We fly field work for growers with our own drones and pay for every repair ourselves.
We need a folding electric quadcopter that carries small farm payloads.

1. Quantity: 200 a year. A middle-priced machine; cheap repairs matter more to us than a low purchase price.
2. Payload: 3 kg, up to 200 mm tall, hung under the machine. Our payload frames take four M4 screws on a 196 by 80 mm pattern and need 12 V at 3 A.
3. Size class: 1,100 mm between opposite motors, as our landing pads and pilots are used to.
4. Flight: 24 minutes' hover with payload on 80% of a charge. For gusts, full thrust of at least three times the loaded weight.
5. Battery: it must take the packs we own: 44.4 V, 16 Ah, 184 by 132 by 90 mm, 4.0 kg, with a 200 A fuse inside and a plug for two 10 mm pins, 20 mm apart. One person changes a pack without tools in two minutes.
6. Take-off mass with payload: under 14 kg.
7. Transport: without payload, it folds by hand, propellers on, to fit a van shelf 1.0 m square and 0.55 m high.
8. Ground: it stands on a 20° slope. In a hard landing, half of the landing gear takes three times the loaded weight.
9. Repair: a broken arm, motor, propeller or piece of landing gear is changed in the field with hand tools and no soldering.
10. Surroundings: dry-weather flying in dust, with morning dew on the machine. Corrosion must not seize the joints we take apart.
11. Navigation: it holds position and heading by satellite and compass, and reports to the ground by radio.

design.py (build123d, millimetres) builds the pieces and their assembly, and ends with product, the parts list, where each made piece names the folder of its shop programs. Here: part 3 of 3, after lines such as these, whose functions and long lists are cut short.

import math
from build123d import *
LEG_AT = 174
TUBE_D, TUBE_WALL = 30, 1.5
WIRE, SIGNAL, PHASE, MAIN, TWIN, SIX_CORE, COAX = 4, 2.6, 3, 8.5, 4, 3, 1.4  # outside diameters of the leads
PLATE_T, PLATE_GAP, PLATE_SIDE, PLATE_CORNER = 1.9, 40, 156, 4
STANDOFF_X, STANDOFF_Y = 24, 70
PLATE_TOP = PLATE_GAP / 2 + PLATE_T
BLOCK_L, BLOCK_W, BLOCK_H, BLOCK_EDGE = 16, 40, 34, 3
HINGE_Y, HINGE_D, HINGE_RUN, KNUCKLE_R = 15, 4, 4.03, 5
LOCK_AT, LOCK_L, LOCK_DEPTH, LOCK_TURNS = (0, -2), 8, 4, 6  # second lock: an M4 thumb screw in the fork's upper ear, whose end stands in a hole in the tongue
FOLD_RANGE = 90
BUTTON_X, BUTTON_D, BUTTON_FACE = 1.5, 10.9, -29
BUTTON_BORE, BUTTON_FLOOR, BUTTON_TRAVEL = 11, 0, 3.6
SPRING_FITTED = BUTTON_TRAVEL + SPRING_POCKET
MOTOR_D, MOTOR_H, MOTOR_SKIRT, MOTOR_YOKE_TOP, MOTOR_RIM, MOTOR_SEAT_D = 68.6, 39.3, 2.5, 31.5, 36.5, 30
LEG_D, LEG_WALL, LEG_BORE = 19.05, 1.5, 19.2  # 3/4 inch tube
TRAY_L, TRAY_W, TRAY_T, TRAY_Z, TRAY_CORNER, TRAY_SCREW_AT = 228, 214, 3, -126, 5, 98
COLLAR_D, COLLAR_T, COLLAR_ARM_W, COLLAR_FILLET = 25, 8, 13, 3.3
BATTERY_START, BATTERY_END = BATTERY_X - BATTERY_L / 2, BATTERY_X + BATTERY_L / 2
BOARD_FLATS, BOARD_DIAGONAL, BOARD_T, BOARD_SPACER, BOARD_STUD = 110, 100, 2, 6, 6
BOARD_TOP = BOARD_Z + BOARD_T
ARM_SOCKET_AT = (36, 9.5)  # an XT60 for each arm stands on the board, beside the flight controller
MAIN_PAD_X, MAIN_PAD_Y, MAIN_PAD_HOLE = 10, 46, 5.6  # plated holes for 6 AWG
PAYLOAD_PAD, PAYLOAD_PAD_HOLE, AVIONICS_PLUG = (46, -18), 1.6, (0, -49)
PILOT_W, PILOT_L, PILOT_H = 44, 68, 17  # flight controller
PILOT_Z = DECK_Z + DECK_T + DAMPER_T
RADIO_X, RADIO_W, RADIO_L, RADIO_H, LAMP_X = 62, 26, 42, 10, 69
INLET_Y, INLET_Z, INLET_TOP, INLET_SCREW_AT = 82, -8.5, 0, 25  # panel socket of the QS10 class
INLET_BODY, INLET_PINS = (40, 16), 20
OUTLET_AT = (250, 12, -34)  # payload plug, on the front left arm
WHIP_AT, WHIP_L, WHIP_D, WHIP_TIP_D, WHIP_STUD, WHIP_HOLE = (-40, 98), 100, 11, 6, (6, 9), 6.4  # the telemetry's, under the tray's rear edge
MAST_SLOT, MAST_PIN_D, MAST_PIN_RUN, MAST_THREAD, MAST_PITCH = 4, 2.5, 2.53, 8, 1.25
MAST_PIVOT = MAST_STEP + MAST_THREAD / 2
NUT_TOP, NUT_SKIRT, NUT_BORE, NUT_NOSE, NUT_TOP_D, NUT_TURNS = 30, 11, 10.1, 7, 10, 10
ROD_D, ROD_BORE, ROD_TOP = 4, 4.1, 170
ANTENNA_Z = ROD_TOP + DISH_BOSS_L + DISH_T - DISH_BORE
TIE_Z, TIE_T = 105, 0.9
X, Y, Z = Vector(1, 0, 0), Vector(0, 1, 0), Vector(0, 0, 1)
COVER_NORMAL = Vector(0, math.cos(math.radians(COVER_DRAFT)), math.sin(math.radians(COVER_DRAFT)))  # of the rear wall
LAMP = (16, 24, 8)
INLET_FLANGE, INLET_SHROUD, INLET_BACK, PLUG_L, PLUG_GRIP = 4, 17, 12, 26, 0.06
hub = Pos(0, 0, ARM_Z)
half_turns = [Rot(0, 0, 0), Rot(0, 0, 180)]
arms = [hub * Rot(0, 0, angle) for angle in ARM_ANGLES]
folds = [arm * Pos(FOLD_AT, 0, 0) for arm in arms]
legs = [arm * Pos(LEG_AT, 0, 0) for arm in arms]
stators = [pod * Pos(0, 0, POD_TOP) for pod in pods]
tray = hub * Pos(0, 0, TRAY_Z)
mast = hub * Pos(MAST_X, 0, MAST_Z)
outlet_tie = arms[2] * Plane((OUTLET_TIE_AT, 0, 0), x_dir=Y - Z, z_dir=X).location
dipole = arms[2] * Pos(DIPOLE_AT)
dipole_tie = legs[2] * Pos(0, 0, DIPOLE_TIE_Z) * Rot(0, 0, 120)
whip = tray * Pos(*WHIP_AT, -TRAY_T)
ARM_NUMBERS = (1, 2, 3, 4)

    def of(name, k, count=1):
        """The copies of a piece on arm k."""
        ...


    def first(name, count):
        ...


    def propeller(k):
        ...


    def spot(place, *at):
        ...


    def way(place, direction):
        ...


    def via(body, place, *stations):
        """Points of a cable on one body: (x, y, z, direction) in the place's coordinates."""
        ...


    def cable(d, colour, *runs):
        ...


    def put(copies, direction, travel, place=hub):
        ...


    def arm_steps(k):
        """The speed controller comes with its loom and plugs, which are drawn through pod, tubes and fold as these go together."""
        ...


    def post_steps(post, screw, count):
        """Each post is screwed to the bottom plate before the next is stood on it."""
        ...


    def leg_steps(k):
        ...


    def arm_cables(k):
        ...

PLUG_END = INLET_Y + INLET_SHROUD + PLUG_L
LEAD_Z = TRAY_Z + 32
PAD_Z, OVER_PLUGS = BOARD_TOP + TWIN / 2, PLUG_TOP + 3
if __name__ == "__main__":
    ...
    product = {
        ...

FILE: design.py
        # The latch, the lock screw and the collar hold the flying position only: folded for carrying, arms and mast just lie against their stops
        "joints": [
            *[joint for k, fold, stator in zip(ARM_NUMBERS, folds, stators) for joint in (
                {"name": f"fold {k}", "type": "hinge", "on": "frame", "moves": f"arm {k}", "at": spot(fold, 0, HINGE_Y, 0), "axis": [0, 0, 1], "range": [0, FOLD_RANGE],
                 "after": {f"latch {k}": BUTTON_TRAVEL, f"lock {k}": 360 * LOCK_TURNS}, "holds_by": [f"Latch button-{k}", f"Striker pin-{k}"]},
                {"name": f"lock {k}", "type": "screw", "on": "frame", "moves": f"lock {k}", "at": spot(fold, *LOCK_AT, BLOCK_H / 2), "axis": [0, 0, 1], "pitch": 0.7,
                 "range": [0, 360 * 2 * LOCK_TURNS], "comes_out": True},
                {"name": f"latch {k}", "type": "slide", "on": f"arm {k}", "moves": f"button {k}", "at": spot(fold, BUTTON_X, BUTTON_FACE, 0), "axis": way(fold, Y), "range": [0, BUTTON_TRAVEL]},
                {"name": f"rotor {k}", "type": "hinge", "on": f"arm {k}", "moves": f"rotor {k}", "at": spot(stator, 0, 0, MOTOR_H / 2), "axis": [0, 0, 1 if k < 3 else -1]})],
            {"name": "mast fold", "type": "hinge", "on": "frame", "moves": "mast", "at": spot(mast, 0, 0, MAST_PIVOT), "axis": [0, -1, 0], "range": [0, 90],
             "after": {"mast collar": 360 * NUT_TURNS}, "holds_by": ["Mast collar-1", "Mast base-1"]},
            {"name": "mast collar", "type": "screw", "on": "mast", "moves": "collar", "at": spot(mast, 0, 0, NUT_TOP), "axis": [0, 0, 1], "pitch": MAST_PITCH,
             "range": [0, 360 * (NUT_TURNS + 3)], "comes_out": True},
        ],
        "stops": [
            *[stop for k in ARM_NUMBERS for stop in (
                {"joint": f"fold {k}", "at": 0, "between": [f"Fold tongue-{k}", f"Fold fork-{k}"]},
                {"joint": f"fold {k}", "at": FOLD_RANGE, "between": [f"Fold tongue-{k}", f"Fold fork-{k}"]},
                {"joint": f"lock {k}", "at": 0, "between": [f"Lock screw-{k}", f"Fold fork-{k}"]},
                {"joint": f"latch {k}", "at": 0, "between": [f"Latch button-{k}", f"Striker pin-{k}"]},
                {"joint": f"latch {k}", "at": BUTTON_TRAVEL, "between": [f"Latch button-{k}", f"Fold tongue-{k}"]})],
            {"joint": "mast fold", "at": 0, "between": ["Mast knuckle-1", "Mast base-1"]},
            {"joint": "mast fold", "at": 90, "between": ["Mast knuckle-1", "Mast base-1"]},
            {"joint": "mast collar", "at": 0, "between": ["Mast collar-1", "Mast base-1"]},
        ],
        "springs": [{"copy": f"Latch spring-{k}", "from": [f"arm {k}", spot(fold, BUTTON_X, BUTTON_FLOOR, 0)],
                     "to": [f"button {k}", spot(fold, BUTTON_X, BUTTON_FLOOR - SPRING_FITTED, 0)]} for k, fold in zip(ARM_NUMBERS, folds)],
        # Direct drive: 2.2 N m at 23 A from the battery, 3.4 N m at 48 A, 4570 rpm; hover at 13.0 kg takes 1.0 N m
        "drives": [{"joint": f"rotor {k}", "by": [f"Motor windings-{k}", f"Motor yoke-{k}"], "rated": 2.2, "peak": 3.4, "speed": 4570 * 6, "brake": False} for k in ARM_NUMBERS],
        "tools": [{"on": "Tray-1", "at": spot(tray, 0, 0, -TRAY_T), "payload_kg": 3}],
        "carries": [{"on": first("Tray rail", 2), "newtons": 30}],
        # Rails
        #   44.4 V: battery, with its own 200 A fuse > 220 A anti-spark plug, the only isolator > socket > 6 AWG pair > shunts on the power board.
        #     32 A in hover, 92 A at the motors' rated torque, 192 A at their peak: the fuse bears that, and the pack is empty in five minutes.
        #   44.4 V, each arm: 60 A fuse on the power board > XT60 socket and plug, 60 A > 12 AWG pair > speed controller; 48 A at most
        #   5 V, 3 A: 2 A fuse and converter on the power board > six-core lead > flight controller, which feeds receiver, telemetry radio, status lamp and antenna
        #   12 V, 3 A: 2 A fuse and converter on the power board > payload plug
        # Motors 1 to 4: three phase leads from the 80 A controller in the pod. Its throttle comes from the flight controller by a twisted pair, signal and
        #   signal ground, in one white jacket. Power pair and signal pair run from the hub to the pod in a braided sleeve.
        # Sensors: inertial units and barometers in the flight controller; position and compass on the mast's lead; current and voltage on the board's six-core lead
        # Radios: a coaxial lead from the receiver to its dipole, and one from the telemetry radio to its whip
        # There are no brakes, encoders or fans. The radio's kill switch stops the motors through the receiver.
        # The small plugs of the avionics' leads, the phase leads' bullet plugs and the battery's balance lead are not drawn
        "cables": [
            *[lead for k in ARM_NUMBERS for lead in arm_cables(k)],
            *[cable(MAIN, "black", via("frame", hub, (BATTERY_END, -14, LEAD_Z + side * 5, X), (BATTERY_END + 27, 14, LEAD_Z + side * 5, Y),
                                       (BATTERY_END + 3, 95, LEAD_Z + 14 + side * 5, (-0.6, 1, 0.35)), (30 - side * INLET_PINS / 2, PLUG_END + 36 + side * 8, -42 + side * 4, (-1, 0, 0.9)),
                                       (-side * INLET_PINS / 2, PLUG_END, INLET_Z, -Y))) for side in (1, -1)],
            *[cable(MAIN, colour, via("frame", hub, (side * INLET_PINS / 2, INLET_Y - INLET_BACK, INLET_Z, -Y), (side * MAIN_PAD_X, MAIN_PAD_Y, BOARD_TOP + MAIN / 2, -Y)))
              for colour, side in (("red", 1), ("black", -1))],
            cable(TWIN, "black", via("frame", hub, (*PAYLOAD_PAD, PAD_Z, (1, 0.1, 0.2)), (BOARD_FLATS / 2, -17, PAD_Z + 1, X), (PLATE_SIDE / 2, -24, -13, (1, -0.3, -0.1))),
                  via("frame", arms[2], (LEG_AT - 45, 30, -16, (1, -0.2, 0)), (LEG_AT, 23, -21, (1, -0.3, 0.1))), via("frame", outlet_tie, ((TUBE_D + TWIN) / 2, 0, 0, Z)),
                  via("frame", arms[2], (OUTLET_AT[0] - 28, 14, -25, (1, 0, -0.7)), (*OUTLET_AT, X))),
            cable(SIX_CORE, "black", via("frame", hub, (*AVIONICS_PLUG, BOARD_TOP + 4, Z), (0, AVIONICS_PLUG[1], PILOT_Z - 6, Z), (0, -PILOT_L / 2, PILOT_Z + 6, Y))),
            *[cable(SIGNAL, "black", via("frame", hub, (side * PILOT_W / 2, 0, OVER_PLUGS + 3.5, X * side), (side * (RADIO_X - RADIO_W / 2), 0, PLATE_TOP + 5, X * side))) for side in (1, -1)],
            cable(SIGNAL, "black", via("frame", hub, (PILOT_W / 2, 0, OVER_PLUGS, X), (ARM_SOCKET_AT[0] + 5, 0, OVER_PLUGS, X), (LAMP_X, 0, LAMP[2] - PLATE_GAP / 2, -Z))),
            cable(COAX, "black", via("frame", hub, (RADIO_X + RADIO_W / 2, -12, PLATE_TOP + 4, X), (PLATE_SIDE / 2 + 8, -18, 12, -Z), (PLATE_SIDE / 2 + 12, -34, -18, (0.4, -1, -0.5))),
                  via("frame", legs[2], (-22, 17, -38, (1, 0, -0.8))), via("frame", dipole_tie, ((LEG_D + COAX) / 2, 0, 0, -Z)),
                  via("frame", legs[2], (-3, COLLAR_D / 2 + 1, TRAY_Z + COLLAR_T / 2, (0.15, 0.1, -1))), via("frame", dipole, (0, 0, 0, -Z))),
            cable(COAX, "black", via("frame", hub, (-RADIO_X + 8, RADIO_L / 2, PLATE_TOP + 7, Y), (WHIP_AT[0], STANDOFF_Y, PLATE_TOP + 6, (0.1, 1, 0)), (WHIP_AT[0], STANDOFF_Y + 18, 8, -Z)),
                  via("frame", whip, (0, 0, WHIP_STUD[1], -Z))),
            cable(SIX_CORE, "black", via("mast", mast, (13, 0, ANTENNA_Z, (0.5, 0, -1)), (22, 0, ANTENNA_Z - 26, -Z), ((ROD_D + SIX_CORE) / 2, 0, TIE_Z, -Z), (0, -3.6, TIE_Z - 40, (-0.2, 0, -1))),
                  via("frame", mast, (-11, -14, 24, (0, -0.3, -1)), (8, -26, -2, (1, 0, -0.3)), (30, -24, -2, X), (52, -14, 10, (1, 0.5, 0.6))),
                  via("frame", hub, (-ARM_SOCKET_AT[0] - 5, 0, OVER_PLUGS, X), (-PILOT_W / 2, 0, OVER_PLUGS, X))),
        ],
        "order": [
            {"put": ["Bottom plate-1"]},
            *post_steps("Board spacer", "Board screw", 4), *post_steps("Mast spacer", "Mast spacer screw", 3),
            put("Socket bracket-1", Y, 40), *post_steps("Plate standoff", "Standoff screw", 4), put("Status lamp-1", Z, 15),
            *[step for k in ARM_NUMBERS for step in (put(f"Root clamp-{k}", Z, 50), put(of("Lower root screw", k, 4), -Z, 15))],
            # All soldering is done on the bench, on the preheated board: the arms' sockets, the payload's lead, and the 6 AWG pair with the battery socket
            {"group": "board", "steps": [{"put": ["Power board-1"]}, put(first("Arm socket", 4), Z, 15)]},
            put("@board", Z, 45), put("Battery socket-1", Z, 45), put(first("Socket screw", 2), Y, 15), put(first("Deck post", 4), Z, 15),
            put("Controller deck-1", Z, 25), put(first("Deck screw", 4) + first("Damping pad", 4), Z, 15), put("Flight controller-1", Z, 20),
            {"group": "mast", "steps": [
                {"put": ["Mast plate-1"]}, put("Mast base-1", Z, 15), put(first("Mast screw", 4), Z, 25), put(first("Mast nut", 4), -Z, 15),
                put("Mast knuckle-1", Z, 20), put("Mast pin-1", Y, 20), put("Mast collar-1", Z, 35),
                put("Mast rod-1", Z, 20), put("Antenna seat-1", Z, 15), put("Antenna-1", Z, 10)]},
            put("@mast", Z, 45), put(of("Mast spacer screw", 2, 3), Z, 15),
            put("Top plate-1", Z, 200), put(first("Upper root screw", 8), Z, 15),
            *[step for k in ARM_NUMBERS for step in arm_steps(k)],
            put(first("Arm plug", 4) + first("Signal plug", 4), Z, 20),
            *[step for k in (1, 2) for step in (
                {"group": f"bracket {k}", "steps": [{"put": [f"Cover bracket-{k}"]}, put(f"Clinch nut-{k}", -COVER_NORMAL, 10, half_turns[k - 1])]}, put(f"@bracket {k}", Z, 30))],
            put(of("Standoff screw", 2, 4) + ["Receiver-1", "Telemetry radio-1"], Z, 20),
            *[step for k in ARM_NUMBERS for step in leg_steps(k)],
            {"group": "tray", "steps": [
                {"put": ["Tray-1"]}, put(first("Battery fence", 2) + ["Battery backstop-1", "Battery pad-1"], Z, 15), put("Stop pad-1", X, 10),
                put(first("Fence screw", 6) + first("Backstop screw", 3), Z, 35), put(first("Fence nut", 6) + first("Backstop nut", 3), -Z, 15)]},
            put("@tray", -Z, 280), put(first("Tray rail", 2), -Z, 280), put(first("Tray screw", 4), -Z, 25),
            put("Telemetry aerial-1", -Z, 20), put("Aerial nut-1", Z, 15),
            {"put": ["Cover-1"], "path": [[0, 0, 100], [0, -250, 0]]}, put("Cover screw-1", COVER_NORMAL, 15), put("Cover screw-2", COVER_NORMAL, 15, half_turns[1]),
            put(first("Propeller seat", 4), Z, 25), put([propeller(k) for k in ARM_NUMBERS], Z, 25), put(first("Propeller washer", 4), Z, 10), put(first("Propeller screw", 16), Z, 30),
            # The straps are threaded while the bay is empty, lie open over the fences as the pack slides in, and are closed at its side
            {"put": first("Battery strap", 2), "in_place": "threaded"}, put("Battery-1", X, 260),
            {"group": "stop", "steps": [{"put": ["Battery stop-1"]}, put("Stop stud-1", Z, 15), put("Stop pad-2", -X, 10)]},
            {"put": ["@stop"], "path": [[0, 0, 8], [60, 0, 0]]}, put("Thumb screw-1", Z, 15),
            put("Battery plug-1", Y, 25), put(["Payload plug-1", "Receiver aerial-1"], -Z, 30),
            {"put": ["Arm tie-1", "Mast tie-1", "Leg tie-1"], "in_place": "tied"},
        ],
        "show": [
            {"move": {**{f"latch {k}": BUTTON_TRAVEL for k in ARM_NUMBERS}, **{f"lock {k}": 360 * LOCK_TURNS for k in ARM_NUMBERS}, "mast collar": 360 * NUT_TURNS}, "seconds": 0.5},
            {"move": {**{f"fold {k}": FOLD_RANGE for k in ARM_NUMBERS}, "mast fold": 90}, "seconds": 1.3},
            {"move": {**{f"fold {k}": 0 for k in ARM_NUMBERS}, "mast fold": 0}, "seconds": 1.3},
            {"move": {**{f"latch {k}": 0 for k in ARM_NUMBERS}, **{f"lock {k}": 0 for k in ARM_NUMBERS}, "mast collar": 0}, "seconds": 0.5},
            {"move": {f"rotor {k}": 2160 for k in ARM_NUMBERS}, "seconds": 3, "steady": True},
        ],
        "spec": {
            "grams": 9760,  # the pieces; the wires add about 250
            "volts": 44.4, "watts": 1370, "run_hours": 0.4,  # 1400 W with the wires' weight
            "loads": [{"on": f"Motor base-{k}", "newtons": 106, "way": [0, 0, 1], "at": spot(stator, 0, 0, 0)} for k, stator in zip(ARM_NUMBERS, stators)],
        },
    }
